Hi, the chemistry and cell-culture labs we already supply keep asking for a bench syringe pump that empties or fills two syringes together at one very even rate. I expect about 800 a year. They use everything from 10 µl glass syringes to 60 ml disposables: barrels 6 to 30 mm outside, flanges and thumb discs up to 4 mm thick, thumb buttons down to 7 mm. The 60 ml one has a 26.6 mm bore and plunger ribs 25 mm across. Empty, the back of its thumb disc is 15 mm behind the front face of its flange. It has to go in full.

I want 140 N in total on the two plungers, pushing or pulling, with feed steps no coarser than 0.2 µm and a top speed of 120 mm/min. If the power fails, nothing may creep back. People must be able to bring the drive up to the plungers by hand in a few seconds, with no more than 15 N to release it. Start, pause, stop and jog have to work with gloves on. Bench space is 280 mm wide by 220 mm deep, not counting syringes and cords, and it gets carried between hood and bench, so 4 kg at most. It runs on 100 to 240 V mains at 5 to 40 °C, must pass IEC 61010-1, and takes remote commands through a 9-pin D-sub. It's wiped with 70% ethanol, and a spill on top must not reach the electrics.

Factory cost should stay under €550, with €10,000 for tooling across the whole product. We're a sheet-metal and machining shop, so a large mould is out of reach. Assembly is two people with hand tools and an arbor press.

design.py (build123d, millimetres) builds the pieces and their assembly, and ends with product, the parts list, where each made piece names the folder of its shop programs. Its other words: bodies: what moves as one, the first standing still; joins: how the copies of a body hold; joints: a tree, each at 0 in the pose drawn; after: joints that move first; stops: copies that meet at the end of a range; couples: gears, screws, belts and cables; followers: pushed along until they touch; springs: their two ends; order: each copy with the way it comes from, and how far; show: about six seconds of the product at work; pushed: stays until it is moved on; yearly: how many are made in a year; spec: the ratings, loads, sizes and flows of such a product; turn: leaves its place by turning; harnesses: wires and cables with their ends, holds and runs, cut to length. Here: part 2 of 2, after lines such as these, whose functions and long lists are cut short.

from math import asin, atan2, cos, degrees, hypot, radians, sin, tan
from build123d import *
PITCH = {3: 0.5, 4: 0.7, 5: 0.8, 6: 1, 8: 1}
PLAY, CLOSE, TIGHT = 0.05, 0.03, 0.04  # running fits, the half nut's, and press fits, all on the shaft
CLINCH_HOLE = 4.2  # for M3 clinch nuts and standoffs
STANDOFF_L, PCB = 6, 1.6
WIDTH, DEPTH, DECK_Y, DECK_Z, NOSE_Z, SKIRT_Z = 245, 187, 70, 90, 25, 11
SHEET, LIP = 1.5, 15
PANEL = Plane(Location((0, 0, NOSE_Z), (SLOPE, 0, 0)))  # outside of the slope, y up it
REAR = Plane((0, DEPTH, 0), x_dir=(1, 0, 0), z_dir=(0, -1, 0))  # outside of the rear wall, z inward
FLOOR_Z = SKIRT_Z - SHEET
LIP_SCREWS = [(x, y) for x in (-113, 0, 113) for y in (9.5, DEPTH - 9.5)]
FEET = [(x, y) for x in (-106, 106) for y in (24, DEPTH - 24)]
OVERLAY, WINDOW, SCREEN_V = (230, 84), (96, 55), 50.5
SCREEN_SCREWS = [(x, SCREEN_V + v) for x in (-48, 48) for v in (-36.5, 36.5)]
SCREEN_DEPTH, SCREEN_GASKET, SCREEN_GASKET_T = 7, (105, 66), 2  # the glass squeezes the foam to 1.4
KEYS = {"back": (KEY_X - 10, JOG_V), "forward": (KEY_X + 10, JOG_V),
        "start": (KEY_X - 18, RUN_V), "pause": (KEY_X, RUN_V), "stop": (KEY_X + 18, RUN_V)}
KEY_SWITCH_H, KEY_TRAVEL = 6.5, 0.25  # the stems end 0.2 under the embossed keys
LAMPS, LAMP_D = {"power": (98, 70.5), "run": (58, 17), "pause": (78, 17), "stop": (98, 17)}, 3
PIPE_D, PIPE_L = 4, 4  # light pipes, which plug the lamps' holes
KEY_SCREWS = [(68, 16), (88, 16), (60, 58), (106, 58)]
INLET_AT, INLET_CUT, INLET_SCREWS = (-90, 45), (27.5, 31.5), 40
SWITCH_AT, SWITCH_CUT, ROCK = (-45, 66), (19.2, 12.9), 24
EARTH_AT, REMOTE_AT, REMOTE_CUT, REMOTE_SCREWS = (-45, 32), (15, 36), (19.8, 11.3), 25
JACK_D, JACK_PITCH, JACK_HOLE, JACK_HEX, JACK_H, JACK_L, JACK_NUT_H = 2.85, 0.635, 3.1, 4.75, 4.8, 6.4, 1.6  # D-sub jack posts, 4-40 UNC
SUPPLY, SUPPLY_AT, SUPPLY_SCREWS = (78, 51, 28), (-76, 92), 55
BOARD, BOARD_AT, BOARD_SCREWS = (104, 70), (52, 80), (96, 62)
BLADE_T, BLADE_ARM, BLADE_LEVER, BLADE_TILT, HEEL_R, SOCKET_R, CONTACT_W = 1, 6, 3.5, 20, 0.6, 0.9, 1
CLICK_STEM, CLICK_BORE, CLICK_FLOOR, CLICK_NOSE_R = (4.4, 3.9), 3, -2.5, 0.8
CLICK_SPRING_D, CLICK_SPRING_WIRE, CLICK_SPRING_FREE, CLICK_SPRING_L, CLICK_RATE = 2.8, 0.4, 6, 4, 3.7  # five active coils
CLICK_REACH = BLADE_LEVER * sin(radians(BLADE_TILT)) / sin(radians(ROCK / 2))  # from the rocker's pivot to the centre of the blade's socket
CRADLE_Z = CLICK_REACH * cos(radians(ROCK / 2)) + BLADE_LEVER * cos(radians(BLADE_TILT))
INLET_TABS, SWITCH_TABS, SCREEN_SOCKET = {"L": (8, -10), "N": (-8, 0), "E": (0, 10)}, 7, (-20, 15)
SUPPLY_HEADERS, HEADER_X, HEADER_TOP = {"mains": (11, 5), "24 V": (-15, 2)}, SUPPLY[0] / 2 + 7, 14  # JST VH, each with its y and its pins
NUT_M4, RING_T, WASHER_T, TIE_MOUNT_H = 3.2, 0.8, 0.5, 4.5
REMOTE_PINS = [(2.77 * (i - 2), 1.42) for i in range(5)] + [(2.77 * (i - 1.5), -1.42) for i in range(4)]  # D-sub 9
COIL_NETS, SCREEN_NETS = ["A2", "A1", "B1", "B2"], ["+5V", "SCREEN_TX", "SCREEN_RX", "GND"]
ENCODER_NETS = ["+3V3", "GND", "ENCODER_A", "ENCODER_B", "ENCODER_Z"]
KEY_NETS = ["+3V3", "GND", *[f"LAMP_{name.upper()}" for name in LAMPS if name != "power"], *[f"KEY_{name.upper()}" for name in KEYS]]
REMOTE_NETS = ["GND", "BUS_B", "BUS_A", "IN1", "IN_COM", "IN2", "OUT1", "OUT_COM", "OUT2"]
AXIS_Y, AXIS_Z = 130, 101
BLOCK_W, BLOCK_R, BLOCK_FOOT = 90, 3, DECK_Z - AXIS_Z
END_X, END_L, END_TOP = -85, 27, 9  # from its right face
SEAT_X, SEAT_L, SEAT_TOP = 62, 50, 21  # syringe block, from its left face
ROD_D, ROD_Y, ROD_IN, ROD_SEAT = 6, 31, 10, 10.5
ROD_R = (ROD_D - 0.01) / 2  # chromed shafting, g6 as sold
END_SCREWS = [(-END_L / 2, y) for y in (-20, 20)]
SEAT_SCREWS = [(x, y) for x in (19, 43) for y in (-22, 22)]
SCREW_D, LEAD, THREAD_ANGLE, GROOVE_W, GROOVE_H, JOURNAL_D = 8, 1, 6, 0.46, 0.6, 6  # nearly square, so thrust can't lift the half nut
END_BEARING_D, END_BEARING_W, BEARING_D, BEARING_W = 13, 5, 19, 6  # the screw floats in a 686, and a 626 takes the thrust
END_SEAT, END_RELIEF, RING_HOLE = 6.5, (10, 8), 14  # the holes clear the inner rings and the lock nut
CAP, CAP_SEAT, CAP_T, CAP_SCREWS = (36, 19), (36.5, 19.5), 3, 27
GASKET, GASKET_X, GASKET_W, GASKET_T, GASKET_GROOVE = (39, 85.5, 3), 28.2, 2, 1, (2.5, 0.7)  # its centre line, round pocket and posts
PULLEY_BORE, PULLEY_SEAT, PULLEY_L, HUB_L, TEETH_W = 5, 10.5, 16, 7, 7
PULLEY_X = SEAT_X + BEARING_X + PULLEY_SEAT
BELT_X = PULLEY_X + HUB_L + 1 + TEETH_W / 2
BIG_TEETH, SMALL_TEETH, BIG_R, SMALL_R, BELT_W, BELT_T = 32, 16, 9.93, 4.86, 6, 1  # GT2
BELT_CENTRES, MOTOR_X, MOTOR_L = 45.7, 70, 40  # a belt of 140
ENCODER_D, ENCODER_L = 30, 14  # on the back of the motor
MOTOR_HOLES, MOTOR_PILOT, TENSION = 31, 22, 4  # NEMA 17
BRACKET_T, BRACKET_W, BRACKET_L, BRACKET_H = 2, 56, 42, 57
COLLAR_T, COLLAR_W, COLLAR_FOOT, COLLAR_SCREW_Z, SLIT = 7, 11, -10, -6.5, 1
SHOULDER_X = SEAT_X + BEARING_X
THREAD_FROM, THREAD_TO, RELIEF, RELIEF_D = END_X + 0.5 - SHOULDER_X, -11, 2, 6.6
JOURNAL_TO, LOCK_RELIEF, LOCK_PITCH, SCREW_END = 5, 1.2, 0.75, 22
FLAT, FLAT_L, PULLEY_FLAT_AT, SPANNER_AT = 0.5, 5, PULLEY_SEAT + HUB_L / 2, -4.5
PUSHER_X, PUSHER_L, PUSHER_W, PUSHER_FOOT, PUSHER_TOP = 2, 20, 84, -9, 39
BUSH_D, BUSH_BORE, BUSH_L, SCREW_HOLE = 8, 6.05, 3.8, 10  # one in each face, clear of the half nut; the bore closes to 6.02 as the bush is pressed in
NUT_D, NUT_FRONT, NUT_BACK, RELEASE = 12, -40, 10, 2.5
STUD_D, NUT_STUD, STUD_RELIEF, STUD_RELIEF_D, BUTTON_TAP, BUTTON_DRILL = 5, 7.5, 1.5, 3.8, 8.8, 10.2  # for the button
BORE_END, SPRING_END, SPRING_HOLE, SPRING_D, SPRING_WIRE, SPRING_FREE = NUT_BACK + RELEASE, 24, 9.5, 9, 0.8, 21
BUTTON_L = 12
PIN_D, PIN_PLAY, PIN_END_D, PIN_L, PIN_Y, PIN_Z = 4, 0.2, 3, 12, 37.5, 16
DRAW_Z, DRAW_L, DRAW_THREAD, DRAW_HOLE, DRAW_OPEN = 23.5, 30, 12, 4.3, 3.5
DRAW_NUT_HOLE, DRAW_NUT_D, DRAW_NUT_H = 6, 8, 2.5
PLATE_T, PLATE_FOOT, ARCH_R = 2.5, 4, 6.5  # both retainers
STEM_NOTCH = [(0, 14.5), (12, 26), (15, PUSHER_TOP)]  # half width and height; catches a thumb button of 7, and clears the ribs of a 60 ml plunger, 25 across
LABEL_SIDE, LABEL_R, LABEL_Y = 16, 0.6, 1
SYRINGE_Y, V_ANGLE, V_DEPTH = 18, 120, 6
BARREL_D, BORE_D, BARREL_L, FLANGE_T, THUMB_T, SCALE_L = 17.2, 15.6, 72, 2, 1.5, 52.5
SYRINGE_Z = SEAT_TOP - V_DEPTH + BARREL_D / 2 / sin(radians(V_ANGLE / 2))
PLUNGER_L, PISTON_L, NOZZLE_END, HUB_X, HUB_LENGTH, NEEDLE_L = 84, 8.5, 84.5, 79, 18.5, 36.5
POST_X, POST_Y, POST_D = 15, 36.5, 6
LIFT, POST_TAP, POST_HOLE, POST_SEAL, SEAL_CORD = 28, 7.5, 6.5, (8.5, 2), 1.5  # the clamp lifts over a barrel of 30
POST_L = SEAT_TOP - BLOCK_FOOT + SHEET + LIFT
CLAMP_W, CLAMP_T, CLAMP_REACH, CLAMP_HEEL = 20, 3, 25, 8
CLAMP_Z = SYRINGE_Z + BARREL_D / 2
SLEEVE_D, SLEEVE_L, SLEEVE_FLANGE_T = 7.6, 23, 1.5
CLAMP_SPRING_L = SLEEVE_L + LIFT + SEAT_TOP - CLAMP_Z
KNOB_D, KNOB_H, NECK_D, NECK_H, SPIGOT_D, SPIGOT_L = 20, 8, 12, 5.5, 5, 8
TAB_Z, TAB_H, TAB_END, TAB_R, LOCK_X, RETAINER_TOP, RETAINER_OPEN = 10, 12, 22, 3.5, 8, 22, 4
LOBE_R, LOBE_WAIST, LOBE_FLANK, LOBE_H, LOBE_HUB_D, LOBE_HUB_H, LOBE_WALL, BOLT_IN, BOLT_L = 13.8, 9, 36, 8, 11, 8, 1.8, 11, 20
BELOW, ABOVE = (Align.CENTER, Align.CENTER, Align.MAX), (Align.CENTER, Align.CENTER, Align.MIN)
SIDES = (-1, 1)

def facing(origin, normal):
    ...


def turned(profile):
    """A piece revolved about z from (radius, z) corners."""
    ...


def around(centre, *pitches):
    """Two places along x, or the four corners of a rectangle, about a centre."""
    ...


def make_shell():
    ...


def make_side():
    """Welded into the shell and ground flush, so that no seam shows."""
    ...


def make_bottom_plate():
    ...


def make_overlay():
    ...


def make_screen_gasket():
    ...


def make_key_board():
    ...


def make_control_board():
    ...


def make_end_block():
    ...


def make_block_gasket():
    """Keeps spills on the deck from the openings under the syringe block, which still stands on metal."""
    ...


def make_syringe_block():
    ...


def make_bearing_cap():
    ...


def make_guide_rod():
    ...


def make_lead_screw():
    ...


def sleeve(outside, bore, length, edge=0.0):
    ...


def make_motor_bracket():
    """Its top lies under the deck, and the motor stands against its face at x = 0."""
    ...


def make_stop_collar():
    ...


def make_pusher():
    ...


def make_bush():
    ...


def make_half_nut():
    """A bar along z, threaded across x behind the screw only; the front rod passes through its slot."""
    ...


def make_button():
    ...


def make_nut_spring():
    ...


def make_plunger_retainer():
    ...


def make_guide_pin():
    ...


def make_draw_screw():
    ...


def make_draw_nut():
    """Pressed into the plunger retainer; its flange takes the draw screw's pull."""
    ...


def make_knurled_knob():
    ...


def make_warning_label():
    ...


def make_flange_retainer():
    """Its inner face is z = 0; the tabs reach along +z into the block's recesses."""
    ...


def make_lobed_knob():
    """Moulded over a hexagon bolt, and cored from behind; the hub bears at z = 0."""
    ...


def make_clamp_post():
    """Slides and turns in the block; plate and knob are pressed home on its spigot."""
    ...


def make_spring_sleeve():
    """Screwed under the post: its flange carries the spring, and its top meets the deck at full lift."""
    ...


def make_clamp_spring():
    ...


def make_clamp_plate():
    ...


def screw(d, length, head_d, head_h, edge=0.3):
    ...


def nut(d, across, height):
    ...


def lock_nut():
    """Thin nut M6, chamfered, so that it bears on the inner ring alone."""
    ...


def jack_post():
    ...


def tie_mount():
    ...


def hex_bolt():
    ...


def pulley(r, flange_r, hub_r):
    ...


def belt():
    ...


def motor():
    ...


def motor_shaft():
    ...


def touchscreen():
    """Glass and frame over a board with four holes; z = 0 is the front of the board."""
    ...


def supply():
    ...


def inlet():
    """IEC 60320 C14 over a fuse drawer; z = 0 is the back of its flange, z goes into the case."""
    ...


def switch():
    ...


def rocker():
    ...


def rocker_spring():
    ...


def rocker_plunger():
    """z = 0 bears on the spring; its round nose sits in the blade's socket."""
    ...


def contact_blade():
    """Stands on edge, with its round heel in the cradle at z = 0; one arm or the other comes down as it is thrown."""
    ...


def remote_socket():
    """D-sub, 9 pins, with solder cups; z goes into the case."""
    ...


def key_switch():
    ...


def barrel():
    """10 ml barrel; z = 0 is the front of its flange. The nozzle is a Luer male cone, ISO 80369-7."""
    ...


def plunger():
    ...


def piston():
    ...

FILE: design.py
def needle_hub():
    """Luer female cone, ISO 80369-7."""
    with BuildPart() as part:
        add(turned([(2.145, 0), (3.9, 0), (3.9, 1), (3.1, 1.2), (2.8, 10), (1.7, 11), (1.5, HUB_LENGTH), (0.4, HUB_LENGTH), (0.4, 10), (2.145 - 0.03 * 8, 8)]))
        with Locations((0, 0, 10)), PolarLocations(2, 4):
            Box(1.4, 0.8, 6.5, align=ABOVE)
    return part.part


def cannula():
    with BuildPart() as part:
        with Locations((0, 0, -6)):
            add(sleeve(0.8, 0.5, NEEDLE_L + 6))
        split(bisect_by=Plane((0.4, 0, NEEDLE_L), z_dir=(-1, 0, 0.25)), keep=Keep.BOTTOM)
    return part.part


# ---------------------------------------------------------------- places

def on_axis(x, y=0.0, z=0.0):
    return (x, AXIS_Y + y, AXIS_Z + z)


def across(x, y=0.0, z=0.0):
    """z of the piece along the screw, its y upward."""
    return Location(Plane(on_axis(x, y, z), x_dir=(0, 1, 0), z_dir=(1, 0, 0)))


def pointing(at, way):
    return Location(facing(at, way))


def on_panel(at, depth=0.0):
    return PANEL.location * Pos(*at, -depth)


def on_rear(at, depth=0.0):
    return REAR.location * Pos(*at, depth)


UP, DOWN, LEFT, RIGHT, FRONT, BACK = (0, 0, 1), (0, 0, -1), (-1, 0, 0), (1, 0, 0), (0, -1, 0), (0, 1, 0)
FLIP = Rot(180, 0, 0)
PUSHER_FACE = PUSHER_X + PUSHER_L / 2
HUB_SCREW_X = PULLEY_X + HUB_L / 2
BOARD_Z = FLOOR_Z + STANDOFF_L
NUT_PLACE = Location(Plane(on_axis(PUSHER_X), x_dir=(1, 0, 0), z_dir=(0, 1, 0)))
LOCKS = [Location(Plane(on_axis(SEAT_X + LOCK_X, s * BLOCK_W / 2, TAB_Z), x_dir=(cos(radians(a)), 0, sin(radians(a))), z_dir=(0, s, 0)))
         for s, a in zip(SIDES, (19, 90))]
POSTS = [on_axis(SEAT_X + POST_X, s * POST_Y, CLAMP_Z) for s in SIDES]
POST_ENDS = [Pos(p) * Pos(0, 0, -POST_L) for p in POSTS]
TIE_MOUNTS = {name: Location(Plane(at, x_dir=along, z_dir=out)) for name, (at, along, out) in {  # x along the wires
    "Mains": ((-60, 130, DECK_Z - SHEET), RIGHT, DOWN), "Motor": ((WIDTH / 2 - SHEET, 80, 52), UP, LEFT),
    "Remote": ((REMOTE_AT[0], 150, DECK_Z - SHEET), FRONT, DOWN)}.items()}
MOTOR_SCREWS = [(y, z - BELT_CENTRES) for y, z in around((0, 0), MOTOR_HOLES, MOTOR_HOLES)]
INLET_HOLES, REMOTE_HOLES, SUPPLY_HOLES = around(INLET_AT, INLET_SCREWS), around(REMOTE_AT, REMOTE_SCREWS), around(SUPPLY_AT, SUPPLY_SCREWS)
CLICK_PLACE, BLADE_PLACE = on_rear(SWITCH_AT) * Rot(0, -ROCK / 2, 0), on_rear(SWITCH_AT, CRADLE_Z) * Rot(0, BLADE_TILT, 0)  # switched off
CLICK_SEAT, CLICK_BACK = (CLICK_PLACE * Pos(0, 0, CLICK_FLOOR + z) for z in (0, CLICK_SPRING_L))
EARTH_RINGS = [SHEET + WASHER_T, SHEET + WASHER_T + RING_T + NUT_M4]  # the inlet's earth has the first nut to itself

if __name__ == "__main__":
    side, rod, bush, pin, knob, lobed, post, clamp = (make_side(), make_guide_rod(), make_bush(), make_guide_pin(), make_knurled_knob(),
                                                      make_lobed_knob(), make_clamp_post(), make_clamp_plate())
    pan6, pan8, cap4, cap3, button_head = screw(3, 6, 5.6, 2.4, 1), screw(3, 8, 5.6, 2.4, 1), screw(4, 12, 7, 4), screw(3, 6, 5.5, 3), screw(3, 8, 5.7, 1.65, 1.3)
    set6, set4, bolt = Cylinder(1.5, 6, align=BELOW), Cylinder(1.5, 4, align=BELOW), hex_bolt()
    clinch = turned([(1.5, -0.9), (2.1, -0.9), (2.1, 0), (3.15, 0), (3.15, 1.5), (1.5, 1.5)])
    standoff, washer, earth_nut = sleeve(CLINCH_HOLE, 3, STANDOFF_L), sleeve(7, 3.2, WASHER_T), nut(4, 7, NUT_M4)
    pan5, jack, jack_nut, earth_washer = screw(3, 5, 5.6, 2.4, 1), jack_post(), nut(JACK_D, JACK_HEX, JACK_NUT_H), sleeve(8, 4.3, WASHER_T)
    screen_standoff, pipe, mount = sleeve(CLINCH_HOLE, 3, SCREEN_DEPTH), Cylinder((PIPE_D - PLAY) / 2, PIPE_L, align=BELOW), tie_mount()
    post_sleeve, post_spring, post_screw, o_ring = make_spring_sleeve(), make_clamp_spring(), screw(3, 30, 5.5, 3), Torus((POST_D + SEAL_CORD) / 2, SEAL_CORD / 2)
    foot = turned([(1.7, 0), (7.5, 0), (6, -FLOOR_Z + 1), (5, -FLOOR_Z), (3.2, -FLOOR_Z), (3.2, -4), (1.7, -4)])
    key, stem, tube, ram, seal, hub, needle = key_switch(), Cylinder(1.75, KEY_SWITCH_H - 1.5, align=BELOW), barrel(), plunger(), piston(), needle_hub(), cannula()
    assembly = Compound(children=[
        Location() * make_shell(),  # Shell-1
        *[Plane.YZ.offset(x).location * side for x in (-WIDTH / 2, WIDTH / 2 - SHEET)],  # Side
        Pos(0, 0, FLOOR_Z) * make_bottom_plate(),  # Bottom plate-1
        on_panel((0, 0)) * make_overlay(),  # Overlay-1
        *[Pos(*p, SKIRT_Z + SHEET) * clinch for p in LIP_SCREWS],  # Clinch nut
        *[on_rear(p, SHEET) * clinch for p in INLET_HOLES],  # Clinch nut
        *[Pos(*p, SKIRT_Z) * clinch for p in FEET],  # Clinch nut
        *[on_panel(p) * FLIP * screen_standoff for p in SCREEN_SCREWS],  # Screen standoff
        *[on_panel(p) * FLIP * standoff for p in KEY_SCREWS],  # Standoff
        *[Pos(*p, FLOOR_Z) * standoff for p in around(BOARD_AT, *BOARD_SCREWS)],  # Standoff
        *[Pos(*p, FLOOR_Z) * foot for p in FEET],  # Foot
        *[Pos(*p, FLOOR_Z - 4) * FLIP * pan8 for p in FEET],  # Long pan screw
        *[on_rear(p, -3) * FLIP * pan8 for p in INLET_HOLES],  # Long pan screw
        *[Pos(*p, FLOOR_Z) * FLIP * pan6 for p in LIP_SCREWS],  # Pan screw
        *[on_panel(p, SCREEN_DEPTH + PCB) * FLIP * pan6 for p in SCREEN_SCREWS],  # Pan screw
        *[on_panel(p, STANDOFF_L + PCB) * FLIP * pan6 for p in KEY_SCREWS],  # Pan screw
        *[Pos(*p, BOARD_Z + PCB) * pan6 for p in around(BOARD_AT, *BOARD_SCREWS)],  # Pan screw
        *[Pos(*p, FLOOR_Z - WASHER_T) * washer for p in SUPPLY_HOLES],  # Supply washer
        *[Pos(*p, FLOOR_Z - WASHER_T) * FLIP * pan5 for p in SUPPLY_HOLES],  # Supply screw
        *[on_rear(p, -1) * FLIP * jack for p in REMOTE_HOLES],  # Jack post
        *[on_rear(p, SHEET) * jack_nut for p in REMOTE_HOLES],  # Jack nut
        *[p * mount for p in TIE_MOUNTS.values()],  # Tie mount
        *[on_panel(p) * pipe for p in LAMPS.values()],  # Light pipe
        on_panel((0, SCREEN_V), SHEET) * make_screen_gasket(),  # Screen gasket-1
        on_panel((0, SCREEN_V), SCREEN_DEPTH) * touchscreen(),  # Touchscreen-1
        on_panel((0, 0), STANDOFF_L + PCB) * make_key_board(),  # Key board-1
        *[on_panel(p, STANDOFF_L) * key for p in KEYS.values()],  # Key switch
        *[on_panel(p, STANDOFF_L - KEY_SWITCH_H) * stem for p in KEYS.values()],  # Key stem
        Pos(*BOARD_AT, BOARD_Z) * make_control_board(),  # Control board-1
        Pos(*SUPPLY_AT, SKIRT_Z) * supply(),  # Power supply-1
        on_rear(INLET_AT) * inlet(),  # Mains inlet-1
        on_rear(SWITCH_AT) * switch(),  # Mains switch-1
        on_rear(SWITCH_AT) * rocker(),  # Rocker-1
        CLICK_SEAT * rocker_spring(),  # Rocker spring-1
        CLICK_BACK * rocker_plunger(),  # Rocker plunger-1
        BLADE_PLACE * contact_blade(),  # Contact blade-1
        on_rear(REMOTE_AT) * remote_socket(),  # Remote socket-1
        on_rear(EARTH_AT) * Cylinder(2, 12, align=ABOVE),  # Earth stud-1
        *[on_rear(EARTH_AT, z) * earth_washer for z in (SHEET, EARTH_RINGS[1] + RING_T)],  # Earth washer
        *[on_rear(EARTH_AT, z + RING_T) * earth_nut for z in (EARTH_RINGS[0], EARTH_RINGS[1] + WASHER_T)],  # Earth nut
        Pos(on_axis(END_X)) * make_end_block(),  # End block-1
        Pos(on_axis(SEAT_X)) * make_syringe_block(),  # Syringe block-1
        Pos(on_axis(SEAT_X, 0, BLOCK_FOOT + GASKET_GROOVE[1])) * make_block_gasket(),  # Block gasket-1
        *[Pos(x, y, DECK_Z + SEAL_CORD / 2) * o_ring for x, y, _ in POSTS],  # Post seal
        *[Pos(END_X + x, AXIS_Y + y, DECK_Z + SEAL_CORD / 2) * o_ring for x, y in END_SCREWS],  # Screw seal
        *[Pos(END_X + x, AXIS_Y + y, DECK_Z - SHEET) * FLIP * cap4 for x, y in END_SCREWS],  # Block screw
        *[Pos(SEAT_X + x, AXIS_Y + y, DECK_Z - SHEET - BRACKET_T) * FLIP * cap4 for x, y in SEAT_SCREWS],  # Block screw
        *[across(END_X - ROD_IN, s * ROD_Y) * rod for s in SIDES],  # Guide rod
        *[pointing(on_axis(x, s * ROD_Y, -ROD_R - 6), DOWN) * set6 for x in (END_X - ROD_IN / 2, SEAT_X + ROD_IN / 2) for s in SIDES],  # Rod set screw
        across(SHOULDER_X) * Rot(0, 0, -90) * make_lead_screw(),  # Lead screw-1
        across(END_X - END_SEAT) * sleeve(END_BEARING_D, 8.25, END_BEARING_W),  # End bearing outer-1
        across(END_X - END_SEAT) * sleeve(8.2, JOURNAL_D, END_BEARING_W),  # End bearing inner-1
        across(SHOULDER_X) * sleeve(BEARING_D, 10.25, BEARING_W),  # Thrust bearing outer-1
        across(SHOULDER_X) * sleeve(10.2, JOURNAL_D, BEARING_W),  # Thrust bearing inner-1
        across(SHOULDER_X - CAP_T) * make_bearing_cap(),  # Bearing cap-1
        *[pointing(on_axis(SHOULDER_X - CAP_T, s * CAP_SCREWS / 2), LEFT) * button_head for s in SIDES],  # Cap screw
        across(PULLEY_X) * Rot(0, 0, -90) * pulley(BIG_R, 12, 8),  # Screw pulley-1
        across(SHOULDER_X + BEARING_W) * lock_nut(),  # Lock nut-1
        across(PULLEY_X, 0, -BELT_CENTRES) * Rot(0, 0, -90) * pulley(SMALL_R, 6.5, 6.5),  # Motor pulley-1
        *[pointing(on_axis(HUB_SCREW_X, 0, z + FLAT - PULLEY_BORE / 2 - 4), DOWN) * set4 for z in (0, -BELT_CENTRES)],  # Pulley set screw
        across(BELT_X) * belt(),  # Belt-1
        Pos(MOTOR_X, AXIS_Y, DECK_Z - SHEET) * make_motor_bracket(),  # Motor bracket-1
        across(MOTOR_X, 0, -BELT_CENTRES) * motor(),  # Motor-1
        across(MOTOR_X, 0, -BELT_CENTRES) * Rot(0, 0, -90) * motor_shaft(),  # Motor shaft-1
        *[across(MOTOR_X + BRACKET_T, *p) * washer for p in MOTOR_SCREWS],  # Motor washer
        *[across(MOTOR_X + BRACKET_T + WASHER_T, *p) * cap3 for p in MOTOR_SCREWS],  # Motor screw
        across(SEAT_X - COLLAR_T, ROD_Y) * make_stop_collar(),  # Stop collar-1
        pointing(on_axis(SEAT_X - COLLAR_T / 2, ROD_Y + COLLAR_W / 2, COLLAR_SCREW_Z), BACK) * screw(3, 10, 5.5, 3),  # Collar screw-1
        Pos(on_axis(PUSHER_X)) * make_pusher(),  # Pusher-1
        *[across(PUSHER_FACE - x, s * ROD_Y) * bush for x in (BUSH_L, PUSHER_L) for s in SIDES],  # Bush
        NUT_PLACE * make_half_nut(),  # Half nut-1
        NUT_PLACE * Pos(0, 0, NUT_FRONT) * make_button(),  # Button-1
        NUT_PLACE * Pos(0, 0, NUT_BACK) * make_nut_spring(),  # Nut spring-1
        Pos(on_axis(PUSHER_X - 1, LABEL_Y, PUSHER_TOP)) * make_warning_label(),  # Warning label-1
        across(PUSHER_FACE + THUMB_T) * make_plunger_retainer(),  # Plunger retainer-1
        across(PUSHER_FACE + THUMB_T + PLATE_T, 0, DRAW_Z) * make_draw_nut(),  # Draw nut-1
        *[across(PUSHER_FACE + THUMB_T, s * PIN_Y, PIN_Z) * pin for s in SIDES],  # Guide pin
        pointing(on_axis(PUSHER_FACE - PUSHER_L, 0, DRAW_Z), LEFT) * make_draw_screw(),  # Draw screw-1
        *[Pos(p) * Pos(0, 0, CLAMP_T) * knob for p in POSTS],  # Knurled knob
        pointing(on_axis(PUSHER_FACE - PUSHER_L, 0, DRAW_Z), LEFT) * knob,  # Knurled knob-3
        *[Pos(p) * post for p in POSTS],  # Clamp post
        *[p * post_sleeve for p in POST_ENDS],  # Spring sleeve
        *[p * Pos(0, 0, -SLEEVE_L) * post_spring for p in POST_ENDS],  # Clamp spring
        *[p * Pos(0, 0, -SLEEVE_L - SLEEVE_FLANGE_T) * FLIP * post_screw for p in POST_ENDS],  # Sleeve screw
        *[Location(p, (0, 0, a)) * clamp for p, a in zip(POSTS, (0, 180))],  # Clamp plate
        across(SEAT_X - FLANGE_T) * make_flange_retainer(),  # Flange retainer-1
        *[p * lobed for p in LOCKS],  # Lobed knob
        *[p * Pos(0, 0, BOLT_IN) * bolt for p in LOCKS],  # Knob bolt
        *[across(SEAT_X, s * SYRINGE_Y, SYRINGE_Z) * tube for s in SIDES],  # Barrel
        *[across(PUSHER_FACE, s * SYRINGE_Y, SYRINGE_Z) * ram for s in SIDES],  # Plunger
        *[across(PUSHER_FACE + PLUNGER_L, s * SYRINGE_Y, SYRINGE_Z) * seal for s in SIDES],  # Piston
        *[across(SEAT_X + HUB_X, s * SYRINGE_Y, SYRINGE_Z) * hub for s in SIDES],  # Needle hub
        *[across(SEAT_X + HUB_X + HUB_LENGTH, s * SYRINGE_Y, SYRINGE_Z) * needle for s in SIDES],  # Cannula
    ])


# ---------------------------------------------------------------- product

def made(name, material, finish, **more):
    return {name: {"folder": name.lower().replace(" ", "_"), "material": material, "finish": finish, **more}}


def unit(name, finish, material, grams, **more):
    return {"bought": name, "finish": finish, "material": material, "grams": grams, **more}


def thread(male, d, start, end, pitch=None):
    return {"male": male, "d": d, "pitch": pitch or PITCH[d], "from": start, "to": end}


def copies(name, first, last=None):
    """Name-1 to Name-first, or Name-first to Name-last."""
    return [f"{name}-{i}" for i in (range(first, last + 1) if last else range(1, first + 1))]


def put(names, way=None, travel=30, **more):
    return {"put": names.split(", ") if isinstance(names, str) else names, **({"from": way, "travel": travel} if way else {}), **more}


def joint(name, kind, on, at, axis, span=None, **more):
    return {"name": name, "type": kind, "on": on, "moves": name, "at": at, "axis": axis, **({"range": span} if span else {}), **more}


def stop(name, at, *between):
    return {"joint": name, "at": at, "between": between}


def act(name, moves, start, end, grip, at, by, curve):
    return {"act": name, "joint": moves, "from": start, "to": end, "grip": grip, "at": at, "hold": "Shell-1", "by": by, "curve": curve, "source": "worked"}


def rear_terminals(on, by, at, depth, pins):
    places = {pin: on_rear((at[0] + x, at[1] + z), depth).position for pin, (x, z) in pins.items()}
    return {"on": on, "by": by, "at": on_rear(at, depth).position, "out": FRONT, "pins": places}


def supply_header(name):
    y, pins = SUPPLY_HEADERS[name]
    return {"on": "Power supply-1", "by": f"JST VH {pins}", "at": (SUPPLY_AT[0] + HEADER_X, SUPPLY_AT[1] + y, SKIRT_Z + HEADER_TOP), "out": UP, "row": BACK}


def tie(name):
    """A harness's cable tie, on its mount."""
    mount = Plane(TIE_MOUNTS[name])
    return {"tie": {"tie": f"Tie mount-{list(TIE_MOUNTS).index(name) + 1}", "at": mount.origin + mount.z_dir * (TIE_MOUNT_H + 3), "along": mount.x_dir}}


def lead(name, ref, far, run, nets, size, amps, pins=None, cover="ties", after="Earth nut-1"):
    """A harness from a socket of the control board, plugged before the bottom plate closes."""
    wires = [[net, f"board.{i + 1}", f"far.{(pins or range(1, 11))[i]}", f"{size} {COLOURS[i]}", amps] for i, net in enumerate(nets)]
    return {"name": name, "after": after, "ends": {"board": {"board": "Control board-1", "ref": ref}, "far": far},
            "holds": tie(name) if "tie" in run else {}, "runs": [{"via": ["board", *run, "far"], "cover": cover}], "wires": wires}


def turns(mm, d):
    return mm / PITCH[d] * 360


PAINT, ALU, SS, SS_BAR, SATIN = "#dedcd2 paint", "aluminium 6061-T6", "stainless steel 304", "stainless steel 303", "anodised aluminium"
MOTOR = "stepper motor NEMA 17, 1.8 deg, 1 A, 0.4 N m, 24 V 6 W, with 1000-line encoder"
ROCKER, TACT = f"rocker switch 250 V 6 A, 5 N, with spring {CLICK_RATE} N/mm, free length {CLICK_SPRING_FREE}", "tactile switch 6 x 6 x 6.5, 2.6 N"
SYRINGE, NEEDLE = "syringe 10 ml, Luer slip", "needle 0.8 x 38, Luer"
OUT, IN = tuple(PANEL.z_dir), tuple(-PANEL.z_dir)
FEED = [END_X - PUSHER_FACE + PUSHER_L, SEAT_X - FLANGE_T - PUSHER_FACE - THUMB_T - 2 * PLATE_T]
DOSE = SEAT_X + BARREL_L - PUSHER_FACE - PLUNGER_L - PISTON_L  # what is left in the syringes, as travel
MOTOR_DEG = 360 / LEAD * BIG_TEETH / SMALL_TEETH  # for each mm of feed
CLAMP_LIFT = [SEAT_TOP - CLAMP_Z, SEAT_TOP - CLAMP_Z + LIFT]  # from the plate on the block to the sleeve under the deck
PULL_OUT = DOSE - BARREL_L - FLANGE_T - 2  # the piston leaves the barrel
THRUST, STALL = 157, 385  # rated, and the most that the motor's current limit lets a freshly greased screw give
CLAMP_GRIP = Vector(POSTS[0]) + (KNOB_D / 2, 0, CLAMP_T + NECK_H + KNOB_H / 2)
CHANNELS = list(zip((1, 2), SIDES))
COLOURS = "red black yellow green blue white orange violet grey brown".split()

product = {
    "name": "Dual-channel benchtop syringe pump",
    "yearly": 800,
    "pieces": {
        **made("Shell", "steel DC01", PAINT), **made("Side", "steel DC01", PAINT), **made("Bottom plate", "galvanised steel DX51D", "zinc steel"),
        **made("Overlay", "PET", "#141416 plastic", flexible=True), **made("Warning label", "PET", "#f2d416 plastic"),
        **made("Key board", "FR4", "green plastic"), **made("Control board", "FR4", "green plastic"),
        **made("End block", ALU, SATIN), **made("Pusher", ALU, SATIN), **made("Stop collar", ALU, SATIN), **made("Knurled knob", ALU, SATIN),
        **made("Syringe block", ALU, SATIN), **made("Block gasket", "foam", "black rubber"), **made("Screen gasket", "foam", "black rubber"),  # closed-cell EPDM
        **made("Guide rod", "hardened shaft steel", "chrome"), **made("Bush", "phosphor bronze", "bronze"),
        **made("Lead screw", "steel C45", "blackened steel", threads=[
            thread(True, SCREW_D, (0, 0, THREAD_FROM), (0, 0, THREAD_TO)),
            thread(True, JOURNAL_D, (0, 0, JOURNAL_TO + LOCK_RELIEF), (0, 0, PULLEY_SEAT), LOCK_PITCH)]),
        **made("Half nut", "brass C360", "brass", threads=[
            thread(False, SCREW_D, (-4, 0, 0), (4, 0, 0)), thread(True, STUD_D, (0, 0, NUT_FRONT - NUT_STUD), (0, 0, NUT_FRONT - STUD_RELIEF))]),
        **made("Button", SS_BAR, "stainless steel", threads=[thread(False, STUD_D, (0, 0, 0), (0, 0, -BUTTON_TAP))]),
        **made("Nut spring", SS, "stainless steel"), **made("Bearing cap", SS, "stainless steel"),
        **made("Motor bracket", "steel DC01", "zinc steel"), **made("Guide pin", SS_BAR, "stainless steel"),
        **made("Plunger retainer", SS, "stainless steel"),
        **made("Draw nut", SS_BAR, "stainless steel", threads=[thread(False, 4, (0, 0, -PLATE_T), (0, 0, DRAW_NUT_H))]),
        **made("Draw screw", SS_BAR, "stainless steel", threads=[thread(True, 4, (0, 0, -DRAW_L), (0, 0, DRAW_THREAD - DRAW_L))]),
        **made("Clamp post", SS_BAR, "stainless steel"), **made("Spring sleeve", SS_BAR, "stainless steel"), **made("Clamp spring", SS, "stainless steel"),
        **made("Clamp plate", SS, "stainless steel"), **made("Flange retainer", SS, "stainless steel"), **made("Lobed knob", "PA6-GF30", "black plastic"),
        **{name: {"bought": size} for name, size in {
            "Clinch nut": "CLINCH M3", "Standoff": "STANDOFF M3x6", "Pan screw": "ISO7045 M3x6", "Long pan screw": "ISO7045 M3x8",
            "Supply screw": "ISO7045 M3x5", "Supply washer": "ISO7089 M3", "Screen standoff": f"STANDOFF M3x{SCREEN_DEPTH}", "Sleeve screw": "ISO4762 M3x30",
            "Earth stud": "STUD M4x12", "Earth nut": "ISO4032 M4", "Block screw": "ISO4762 M4x12", "Rod set screw": "ISO4026 M3x6",
            "Pulley set screw": "ISO4026 M3x4", "Cap screw": "ISO7380 M3x8", "Lock nut": "ISO4035 M6x0.75", "Motor washer": "ISO7089 M3",
            "Motor screw": "ISO4762 M3x6", "Collar screw": "ISO4762 M3x10", "Knob bolt": f"ISO4017 M4x{BOLT_L}",
            "End bearing outer": "BEARING 686", "End bearing inner": "BEARING 686", "Post seal": f"ORING {POST_D}x{SEAL_CORD}",
            "Screw seal": f"ORING {POST_D}x{SEAL_CORD}",
            "Thrust bearing outer": "BEARING 626", "Thrust bearing inner": "BEARING 626"}.items()},
        "Earth washer": unit("serrated lock washer DIN 6798 A, M4", "zinc steel", "spring steel", 0.1),
        "Jack post": unit("D-sub jack post 4-40 UNC", "nickel", "brass C360", 0.7,
                          threads=[thread(True, JACK_D, (0, 0, 0), (0, 0, -JACK_L), JACK_PITCH), thread(False, JACK_D, (0, 0, JACK_H), (0, 0, 1), JACK_PITCH)]),
        "Jack nut": unit("hexagon nut 4-40 UNC, small pattern", "nickel", "brass C360", 0.2, threads=[thread(False, JACK_D, (0, 0, 0), (0, 0, JACK_NUT_H), JACK_PITCH)]),
        "Tie mount": unit("self-adhesive cable tie mount 19 x 19", "white plastic", "PA6", 0.8),
        "Light pipe": unit("light pipe 4 x 4", "clear", "PC", 0.1),
        "Foot": unit("screw-on rubber foot 15 x 9.5", "black rubber", "rubber", 2),
        "Touchscreen": unit("4.3 inch serial touchscreen display 5 V 1.2 W", "#27508f plastic", "glass", 110),
        "Key switch": unit(TACT, "black plastic", "PA6", 0.2), "Key stem": unit(TACT, "black plastic", "PA6", 0.1),
        "Power supply": unit("enclosed power supply 100-240 V to 24 V 25 W", "aluminium", "aluminium 5052-H32", 200,
                             threads=[thread(False, 3, (x, y, 0), (x, y, 5)) for x, y in around((0, 0), SUPPLY_SCREWS)]),
        "Mains inlet": unit("IEC C14 mains inlet 250 V with fuse T1A", "black plastic", "PA6", 16),
        "Mains switch": unit(ROCKER, "black plastic", "PA6", 4), "Rocker": unit(ROCKER, "red plastic", "PA6", 1),
        "Rocker spring": unit(ROCKER, "steel", "spring steel", 0.05), "Rocker plunger": unit(ROCKER, "white plastic", "PA6", 0.03),
        "Contact blade": unit(ROCKER, "silver", "brass C260", 0.2),
        "Remote socket": unit("D-sub 9 panel socket", "zinc steel", "steel DC01", 6),
        "Motor": unit(MOTOR, "dark grey paint", "steel DC01", 290,
                      threads=[thread(False, 3, (x, y, 0), (x, y, -4.5)) for x, y in around((0, 0), MOTOR_HOLES, MOTOR_HOLES)]),
        "Motor shaft": unit(MOTOR, "steel", "steel C45", 8),
        "Screw pulley": unit("timing pulley GT2, 32 teeth, bore 5", "aluminium", ALU, 11, threads=[thread(False, 3, (8, 0, HUB_L / 2), (2.5, 0, HUB_L / 2))]),
        "Motor pulley": unit("timing pulley GT2, 16 teeth, bore 5", "aluminium", ALU, 4, threads=[thread(False, 3, (6.5, 0, HUB_L / 2), (2.5, 0, HUB_L / 2))]),
        "Belt": unit("timing belt GT2 140 x 6", "black rubber", "rubber", 1),
        "Barrel": unit(SYRINGE, "clear", "PP medical", 4, prop=True),
        "Plunger": unit(SYRINGE, "#ececf0 plastic", "PP medical", 3),
        "Piston": unit(SYRINGE, "#19a58c plastic", "TPE", 1, prop=True),
        "Needle hub": unit(NEEDLE, "#5fbcae plastic", "PP medical", 0.2, prop=True), "Cannula": unit(NEEDLE, "stainless steel", SS, 0.1, prop=True),
    },
    "bodies": {
        "frame": ["Shell-1"],
        "motor": ["Motor shaft-1", "Motor pulley-1", "Pulley set screw-2"],
        "screw": ["Lead screw-1", "End bearing inner-1", "Thrust bearing inner-1", "Screw pulley-1", "Pulley set screw-1", "Lock nut-1"],
        "feed": ["Pusher-1", *copies("Bush", 4), "Nut spring-1", "Warning label-1"],
        "release": ["Half nut-1", "Button-1"],
        "plunger grip": ["Plunger retainer-1", "Draw nut-1", "Guide pin-1", "Guide pin-2"],
        "draw": ["Draw screw-1", "Knurled knob-3"],
        "flange grip": ["Flange retainer-1"],
        "collar": ["Stop collar-1", "Collar screw-1"],
        "mains": ["Rocker-1", "Rocker spring-1"], "click": ["Rocker plunger-1"], "contact": ["Contact blade-1"],
        **{f"{name} key": [f"Key stem-{i}"] for i, name in enumerate(KEYS, 1)},
        **{f"{body} {i}": [f"{name}-{i}" for name in names] for i in (1, 2) for body, names in {
            "lock": ["Lobed knob", "Knob bolt"], "clamp": ["Clamp post", "Knurled knob", "Clamp plate", "Spring sleeve", "Sleeve screw"],
            "syringe": ["Barrel", "Needle hub", "Cannula"], "plunger": ["Plunger", "Piston"]}.items()},
    },
    "joins": [  # the button, the lock nut, the sleeve screws and all set screws also get thread locker
        *[[c, "Shell-1", "weld"] for c in copies("Side", 2)],  # TIG, ground flush
        *[[c, "Shell-1", "press"] for c in copies("Clinch nut", 8) + copies("Standoff", 4) + copies("Screen standoff", 4) + ["Earth stud-1"]],  # self-clinching
        *[[c, "Bottom plate-1", "press"] for c in copies("Clinch nut", 9, 12) + copies("Standoff", 5, 8)],
        *[[c, "Pusher-1", "press"] for c in copies("Bush", 4)],
        *[[c, "Key board-1", "solder"] for c in copies("Key switch", 5)],
        *[[c, "Shell-1", "glue"] for c in ("Overlay-1", "Screen gasket-1", "Tie mount-1", "Tie mount-3", *copies("Light pipe", 4))],
        ["Tie mount-2", "Side-2", "glue"], ["Block gasket-1", "Syringe block-1", "glue"], ["Warning label-1", "Pusher-1", "glue"], ["Mains switch-1", "Shell-1", "snap"],
        ["End bearing outer-1", "End block-1", "press"], ["Draw screw-1", "Knurled knob-3", "press"], ["Draw nut-1", "Plunger retainer-1", "press"],
        *[[f"{a}-{i}", b.format(i), how] for i in (1, 2) for a, b, how in (
            ("Clamp post", "Clamp plate-{}", "press"), ("Guide pin", "Plunger retainer-1", "press"), ("Clamp post", "Knurled knob-{}", "press"),
            ("Lobed knob", "Knob bolt-{}", "overmould"), ("Needle hub", "Barrel-{}", "press"))],
    ],
    "joints": [
        joint("motor", "hinge", "frame", on_axis(MOTOR_X, 0, -BELT_CENTRES), LEFT, [mm * MOTOR_DEG for mm in FEED]),
        joint("screw", "hinge", "frame", on_axis(SHOULDER_X), LEFT),
        joint("feed", "slide", "frame", on_axis(PUSHER_X), RIGHT, FEED),
        joint("release", "slide", "feed", on_axis(PUSHER_X), BACK, [0, RELEASE]),
        joint("plunger grip", "slide", "feed", on_axis(PUSHER_FACE, 0, PIN_Z), RIGHT, [-THUMB_T, DRAW_OPEN], after={"draw": turns(DRAW_OPEN, 4)}),
        joint("draw", "screw", "plunger grip", on_axis(PUSHER_X, 0, DRAW_Z), LEFT, [0, turns(DRAW_L - PUSHER_L, 4)], pitch=PITCH[4], comes_out=True),
        joint("flange grip", "slide", "frame", on_axis(SEAT_X, 0, TAB_Z), LEFT, [-FLANGE_T, RETAINER_OPEN], after={"lock 1": 360, "lock 2": 360},
              holds_by=["Lobed knob-1", "Flange retainer-1"]),
        joint("collar", "slide", "frame", on_axis(SEAT_X, ROD_Y), LEFT, [0, SEAT_X - COLLAR_T - PUSHER_FACE], holds_by=["Stop collar-1", "Guide rod-2"]),
        joint("mains", "hinge", "frame", on_rear(SWITCH_AT).position, UP, [0, ROCK], holds_by=["Rocker plunger-1", "Contact blade-1"]),
        joint("click", "slide", "mains", CLICK_BACK.position, Plane(CLICK_PLACE).z_dir, [CRADLE_Z - BLADE_LEVER - CLICK_REACH, 0]),
        joint("contact", "hinge", "frame", BLADE_PLACE.position, DOWN, [0, 2 * BLADE_TILT]),
        *[joint(f"{name} key", "slide", "frame", on_panel(p).position, IN, [0, KEY_TRAVEL]) for name, p in KEYS.items()],  # the overlay flexes with them
        *[j for i, s in CHANNELS for j in (
            joint(f"lock {i}", "screw", "frame", LOCKS[i - 1].position, (0, s, 0), [0, turns(BOLT_L - BOLT_IN, 4)], pitch=PITCH[4], comes_out=True),
            joint(f"clamp {i}", "turn-slide", "frame", POSTS[i - 1], UP, {"slide": CLAMP_LIFT, "turn": [-180, 180]}),  # lifted, and swung aside
            joint(f"syringe {i}", "slide", "frame", on_axis(SEAT_X, s * SYRINGE_Y, SYRINGE_Z), (0, -s * sin(radians(5)), cos(radians(5))), [0, 65],
                  loose=True, after={f"clamp {i}.slide": 3, f"clamp {i}.turn": s * 180, "lock 1": 360, "lock 2": 360, "draw": 720}),
            joint(f"plunger {i}", "slide", f"syringe {i}", on_axis(SEAT_X, s * SYRINGE_Y, SYRINGE_Z), RIGHT, [PULL_OUT, DOSE], comes_out=True))],
    ],

    "stops": [
        stop("feed", FEED[0], "Pusher-1", "End block-1"), stop("feed", FEED[1], "Plunger retainer-1", "Flange retainer-1"),  # syringes out, collar parked
        *[stop("mains", at, "Contact blade-1", "Mains switch-1") for at in (0, ROCK)],
        stop("release", 0, "Half nut-1", "Lead screw-1"), stop("release", RELEASE, "Half nut-1", "Pusher-1"),
        *[s for i in (1, 2) for s in (stop(f"clamp {i}.slide", CLAMP_LIFT[0], f"Clamp plate-{i}", "Syringe block-1"),
                                      stop(f"clamp {i}.slide", CLAMP_LIFT[1], f"Spring sleeve-{i}", "Shell-1"))],
        # The draw knob sets how far the retainer opens: here five turns, for the thickest thumb disc
        stop("plunger grip", -THUMB_T, "Plunger retainer-1", "Pusher-1"), stop("plunger grip", DRAW_OPEN, "Knurled knob-3", "Pusher-1"),
        stop("flange grip", -FLANGE_T, "Flange retainer-1", "Syringe block-1"), stop("flange grip", RETAINER_OPEN, "Flange retainer-1", "Knob bolt-1"),
    ],
    "couples": [
        {"follows": "screw", "drive": "motor", "ratio": SMALL_TEETH / BIG_TEETH, "between": ["Screw pulley-1", "Motor pulley-1"], "belt": "Belt-1"},
        {"follows": "feed", "drive": "screw", "ratio": LEAD / 360, "between": ["Half nut-1", "Lead screw-1"]},  # except while the button is held
        {"follows": "contact", "drive": "mains", "ratio": 2 * BLADE_TILT / ROCK, "between": ["Contact blade-1", "Rocker plunger-1"]},  # nose in socket, at its mean ratio
    ],
    "followers": [
        {"joint": "click", "between": ["Rocker plunger-1", "Contact blade-1"], "toward": 1},
        *[{"joint": f"plunger {i}", "between": [f"Plunger-{i}", "Pusher-1"], "pushed": True} for i in (1, 2)],  # the retainer also pulls them back
    ],
    "springs": [{"copy": "Nut spring-1", "from": ["release", on_axis(PUSHER_X, NUT_BACK)], "to": ["feed", on_axis(PUSHER_X, SPRING_END)]},
                {"copy": "Rocker spring-1", "from": ["mains", CLICK_SEAT.position], "to": ["click", CLICK_BACK.position]},
                *[{"copy": f"Clamp spring-{i}", "from": [f"clamp {i}", (x, y, DECK_Z - SHEET - CLAMP_SPRING_L)], "to": ["frame", (x, y, DECK_Z - SHEET)]}
                  for i, (x, y, _) in enumerate(POSTS, 1)]],
    "order": [
        put("Shell-1"), put("Side-1", LEFT), put("Side-2", RIGHT),
        # The clinch parts go into the flat blank, before bending, welding and paint
        *[put(copies("Clinch nut", 6)[k::2], path=[(0, 0, 3), (0, way, 0), (0, 0, -20)]) for k, way in enumerate((15, -15))],
        put(copies("Clinch nut", 7, 8), path=[(0, -25, 0), (0, 0, -60)]), put(copies("Standoff", 4) + copies("Screen standoff", 4), OUT, 10),
        put("Earth stud-1", BACK, 15), put("Tie mount-1, Tie mount-3", DOWN, 90), put("Tie mount-2", path=[(-10, 0, 0), (0, 0, -60)]),
        {"group": "pusher", "steps": [
            put("Pusher-1"), put("Bush-1, Bush-2", RIGHT, 10), put("Bush-3, Bush-4", LEFT, 10),
            put("Nut spring-1", FRONT, 70), put("Half nut-1", FRONT, 60), put("Button-1", FRONT, 15),
            {"group": "retainer", "steps": [put("Plunger retainer-1"), put("Guide pin-1, Guide pin-2", LEFT, 10), put("Draw nut-1", RIGHT, 5)]},
            put("@retainer", RIGHT, 15),
            {"group": "draw knob", "steps": [put("Knurled knob-3"), put("Draw screw-1", RIGHT, 15)]}, put("@draw knob", LEFT),
            put("Warning label-1", UP, 10)]},
        {"group": "screw", "steps": [
            put("Lead screw-1"), put("Bearing cap-1", RIGHT), put("Thrust bearing outer-1, Thrust bearing inner-1", RIGHT), put("Lock nut-1", RIGHT, 20)]},
        {"group": "drive", "steps": [
            put("@pusher"), put(copies("Guide rod", 2), RIGHT, 120), put("Stop collar-1", RIGHT), put("Collar screw-1", BACK, 15),
            put("@screw", RIGHT, 120, aside={c: (0, RELEASE, 0) for c in ("Half nut-1", "Button-1")}),  # with the button held
            put("Syringe block-1", RIGHT, 35), put(copies("Cap screw", 2), LEFT, 15),
            put("Screw pulley-1", path=[(SCREW_END - PULLEY_SEAT + 0.5, 0, 0), (0, 0, -30)]), put("Pulley set screw-1", DOWN, 15),
            {"group": "end", "steps": [put("End block-1"), put("End bearing outer-1, End bearing inner-1", RIGHT, 10)]}, put("@end", LEFT, 15),
            put(copies("Rod set screw", 4), DOWN, 15), put("Block gasket-1, Post seal-1, Post seal-2, Screw seal-1, Screw seal-2", DOWN, 10)]},
        {"group": "motor", "steps": [
            put("Motor bracket-1"), put("Motor-1, Motor shaft-1", LEFT), put(copies("Motor washer", 4), RIGHT, 5), put(copies("Motor screw", 4), RIGHT, 10),
            put("Motor pulley-1", RIGHT, 20), put("Pulley set screw-2", DOWN, 10)]},
        put("@drive", UP, 60), put("@motor", DOWN, 90), put(copies("Block screw", 6), DOWN, 20),
        put("Belt-1", in_place="wound"),  # an endless belt, slipped over the free ends of both pulleys and tensioned by the motor's slots
        put(copies("Light pipe", 4), OUT, 10), put("Screen gasket-1", IN, 20), put("Touchscreen-1", IN, 20),
        {"group": "keys", "steps": [put("Key board-1"), *[put(f"Key switch-{i}, Key stem-{i}", OUT, 10) for i in range(1, 6)]]}, put("@keys", IN, 20),
        put(copies("Pan screw", 7, 14), IN, 10), put("Overlay-1", OUT, 10),
        put("Mains inlet-1", BACK), put("Mains switch-1, Rocker-1, Rocker spring-1, Rocker plunger-1, Contact blade-1", BACK), put("Remote socket-1", BACK),
        put(copies("Long pan screw", 5, 6) + copies("Jack post", 2), BACK, 15), put(copies("Jack nut", 2), path=[(0, -15, 0), (0, 0, -60)]),
        *[put(c, FRONT, 15) for c in ("Earth washer-1", "Earth nut-1", "Earth washer-2", "Earth nut-2")],
        put("Flange retainer-1", LEFT, 25),
        *[step for i, s in CHANNELS for step in (
            {"group": f"lock {i}", "steps": [put(f"Knob bolt-{i}"), put(f"Lobed knob-{i}", (0, s, 0))]},  # moulded on
            put(f"@lock {i}", (0, s, 0), 15),
            # In use the syringes go in last, with the clamps swung aside
            {"group": f"syringe {i}", "steps": [
                put(f"Barrel-{i}, Plunger-{i}, Piston-{i}"), put(f"Needle hub-{i}, Cannula-{i}", RIGHT, 10)]}, put(f"@syringe {i}", UP, 40),
            {"group": f"clamp {i}", "steps": [put(f"Clamp post-{i}"), put(f"Clamp plate-{i}", UP, 15), put(f"Knurled knob-{i}", UP, 15)]},
            put(f"@clamp {i}", UP, 65), *[put(f"{name}-{i}", DOWN, 80) for name in ("Clamp spring", "Spring sleeve", "Sleeve screw")])],
        {"group": "base", "steps": [
            put("Bottom plate-1"), put(copies("Clinch nut", 9, 12), UP, 5), put(copies("Standoff", 5, 8), DOWN, 10),
            put("Power supply-1", UP), put(copies("Supply washer", 2), DOWN, 5), put(copies("Supply screw", 2), DOWN, 10),
            put("Control board-1", UP), put(copies("Pan screw", 15, 18), UP, 10),
            put(copies("Foot", 4), DOWN, 10), put(copies("Long pan screw", 4), DOWN, 15)]},
        put("@base", DOWN, 45), put(copies("Pan screw", 6), DOWN, 15),
    ],
    "harnesses": [
        {"name": "Mains", "after": "Earth washer-1",
         "ends": {"inlet": rear_terminals("Mains inlet-1", "spade 4.8", INLET_AT, 19, INLET_TABS),
                  "switch": rear_terminals("Mains switch-1", "spade 4.8", SWITCH_AT, 12, {"1": (-SWITCH_TABS / 2, 0), "2": (SWITCH_TABS / 2, 0)}),
                  "earth": {"on": "Earth stud-1", "by": "ring M4", "at": on_rear(EARTH_AT, EARTH_RINGS[0]).position, "out": LEFT, "row": FRONT},
                  "bond": {"on": "Earth stud-1", "by": "ring M4", "at": on_rear(EARTH_AT, EARTH_RINGS[1]).position, "out": RIGHT, "row": FRONT, "after": "Earth nut-1"},
                  "supply": supply_header("mains")},
         "holds": tie("Mains"),
         "runs": [["inlet", 65, "tie"], ["switch", 46, "tie"], ["earth", 90, "tie"], ["bond", 100, "tie"], {"via": ["tie", 125, "supply"], "cover": "sleeve"}],
         "wires": [["L", "inlet.L", "switch.1", "0.75 mm2 brown", 0.3], ["L switched", "switch.2", "supply.1", "0.75 mm2 brown", 0.3],
                   ["N", "inlet.N", "supply.3", "0.75 mm2 blue", 0.3], ["PE", "inlet.E", "earth.1", "0.75 mm2 green-yellow"],
                   ["PE", "bond.1", "supply.5", "0.75 mm2 green-yellow"]]},
        lead("24 V", "J1", supply_header("24 V"), [70], ["+24V", "GND"], "AWG20", 1, cover="twisted", after="Control board-1"),
        lead("Motor", "J2", {"on": "Motor-1", "by": "JST PH 6", "at": on_axis(MOTOR_X - MOTOR_L + 5, -26, -BELT_CENTRES), "out": FRONT, "row": UP},
             [80, "tie", 105], COIL_NETS, "AWG24", 1, (1, 3, 4, 6)),
        lead("Encoder", "J7", {"on": "Motor-1", "by": "JST PH 5", "out": FRONT, "row": UP,
                               "at": on_axis(MOTOR_X - MOTOR_L - ENCODER_L + 3, -ENCODER_D / 2 - 3, -BELT_CENTRES)}, [95], ENCODER_NETS, "AWG28", 0.03),
        lead("Screen", "J3", {"on": "Touchscreen-1", "by": "JST PH 4", "out": IN, "row": RIGHT,
                              "at": on_panel((SCREEN_SOCKET[0], SCREEN_V + SCREEN_SOCKET[1]), SCREEN_DEPTH + PCB + 6).position}, [140], SCREEN_NETS, "AWG26", 0.3),
        lead("Keys", "J4", {"board": "Key board-1", "ref": "J1"}, [110], KEY_NETS, "AWG28", 0.03),
        lead("Remote", "J5", rear_terminals("Remote socket-1", "solder", REMOTE_AT, 7, {str(i): p for i, p in enumerate(REMOTE_PINS, 1)}),
             [135, "tie", 65], REMOTE_NETS, "AWG26", 0.05),
    ],
    "spec": {
        "size": [None, 195, None], "grams": 3500, "volts": 230, "watts": 25, "range_c": [5, 40],
        "wetted": [c for name in ("Barrel", "Piston", "Needle hub", "Cannula") for c in copies(name, 2)], "meets": ["water", "ethanol"],
        "flows": [{"of": "water", "bar": 4, "bore": 0.4, "in": on_axis(SEAT_X + BARREL_L - DOSE / 2, s * SYRINGE_Y, SYRINGE_Z),
                   "out": on_axis(SEAT_X + HUB_X + HUB_LENGTH + NEEDLE_L - 4, s * SYRINGE_Y, SYRINGE_Z)} for s in SIDES],
        "mates": [["Motor bracket-1", "NEMA 17"], ["Barrel-1", "luer male"]],
        "work": [{"drive": "motor", "by": "motor", "out": "feed", "travel": 110, "newtons": THRUST, "rated": 130}],  # at the driver's limit of 0.33 A
        "loads": [{"on": "Pusher-1", "newtons": STALL, "way": LEFT, "at": on_axis(PUSHER_FACE, 0, SYRINGE_Z)},
                  {"on": "Syringe block-1", "newtons": STALL, "way": RIGHT, "at": on_axis(SEAT_X, 0, SEAT_TOP - 3)},
                  *[{"on": plate, "newtons": THRUST / 2, "way": way, "at": on_axis(x, s * SYRINGE_Y, z)} for s in SIDES for plate, way, x, z in (  # withdrawing
                      ("Flange retainer-1", LEFT, SEAT_X - FLANGE_T, SEAT_TOP - V_DEPTH), ("Plunger retainer-1", RIGHT, PUSHER_FACE + THUMB_T, STEM_NOTCH[0][1]))]],
        "acts": [
            act("switch on", "mains", 0, ROCK, "Rocker-1", on_rear((SWITCH_AT[0] - 5, SWITCH_AT[1]), -3.8).position,
                ["Rocker spring-1", ["Rocker plunger-1", "Contact blade-1"]], [[0, 5], [ROCK / 2, 1], [ROCK - 1, -3], [ROCK, 1]]),
            act("press release button", "release", 0, RELEASE, "Button-1", on_axis(PUSHER_X, NUT_FRONT - BUTTON_L), ["Nut spring-1"], [[0, 9.5], [RELEASE, 12.8]]),
            act("slide pusher, button held", "feed", 0, -60, "Pusher-1", on_axis(PUSHER_X, 0, 30),
                [*zip(copies("Bush", 4), 2 * copies("Guide rod", 2)), "grease"], [[0, 3], [-1, 2], [-60, 2]]),
            act("loosen flange lock", "lock 1", 0, 360, "Lobed knob-1", (LOCKS[0] * Pos(LOBE_R - 2, 0, LOBE_HUB_H + LOBE_H / 2)).position,
                [["Lobed knob-1", "Flange retainer-1"]], [[0, 800], [25, 15], [360, 10]]),
            act("slide flange retainer", "flange grip", 0, RETAINER_OPEN, "Flange retainer-1", on_axis(SEAT_X - FLANGE_T - 1, PLATE_T * 2 - BLOCK_W / 2, RETAINER_TOP - 4),
                [["Flange retainer-1", "Syringe block-1"]], [[0, 0.12], [RETAINER_OPEN, 0.1]]),
            act("loosen plunger retainer", "draw", 0, 720, "Knurled knob-3", on_axis(PUSHER_FACE - PUSHER_L - NECK_H - KNOB_H / 2, 0, DRAW_Z + KNOB_D / 2),
                [["Knurled knob-3", "Pusher-1"]], [[0, 150], [60, 10], [720, 8]]),
            act("lift spring clamp", "clamp 1.slide", 0, 10, "Knurled knob-1", CLAMP_GRIP, ["Clamp spring-1", ["Clamp post-1", "Post seal-1"]], [[0, 21], [10, 29]]),
            act("swing clamp aside", "clamp 1.turn", 0, -180, "Knurled knob-1", CLAMP_GRIP, [["Clamp post-1", "Post seal-1"], "spring's end on its seat"],
                [[0, 30], [-10, 25], [-180, 25]]),
            act("lay syringe in", "syringe 1", 35, 0, "Barrel-1", on_axis(SEAT_X + 60, -SYRINGE_Y, SYRINGE_Z), ["its weight"], [[35, -0.08], [0, -0.08]]),
            act("lower spring clamp on the barrel", "clamp 1.slide", 10, 0, "Knurled knob-1", CLAMP_GRIP, ["Clamp spring-1", ["Clamp post-1", "Post seal-1"]],
                [[10, -23], [0, -15]]),
            act("set stop collar", "collar", 28, 14, "Stop collar-1", on_axis(SEAT_X - COLLAR_T, ROD_Y + 3, COLLAR_SCREW_Z), ["grease, its screw slack"], [[28, 1], [14, 0.5]]),
            act("key press", "start key", 0, KEY_TRAVEL, "Key stem-3", on_panel(KEYS["start"], STANDOFF_L - KEY_SWITCH_H).position, ["bought switch's dome", "embossed film"],
                [[0, 1.2], [0.15, 4.7], [0.2, 3.6], [KEY_TRAVEL, 5]]),
        ],
    },
    "show": [
        {"move": {"start key": KEY_TRAVEL}, "seconds": 0.3}, {"move": {"start key": 0}, "seconds": 0.3}, {"light": True, "seconds": 0.4},
        {"move": {"motor": 28 * MOTOR_DEG}, "seconds": 4, "steady": True},
        {"move": {"release": RELEASE}, "seconds": 0.5}, {"move": {"release": 0}, "seconds": 0.5},
    ],
}
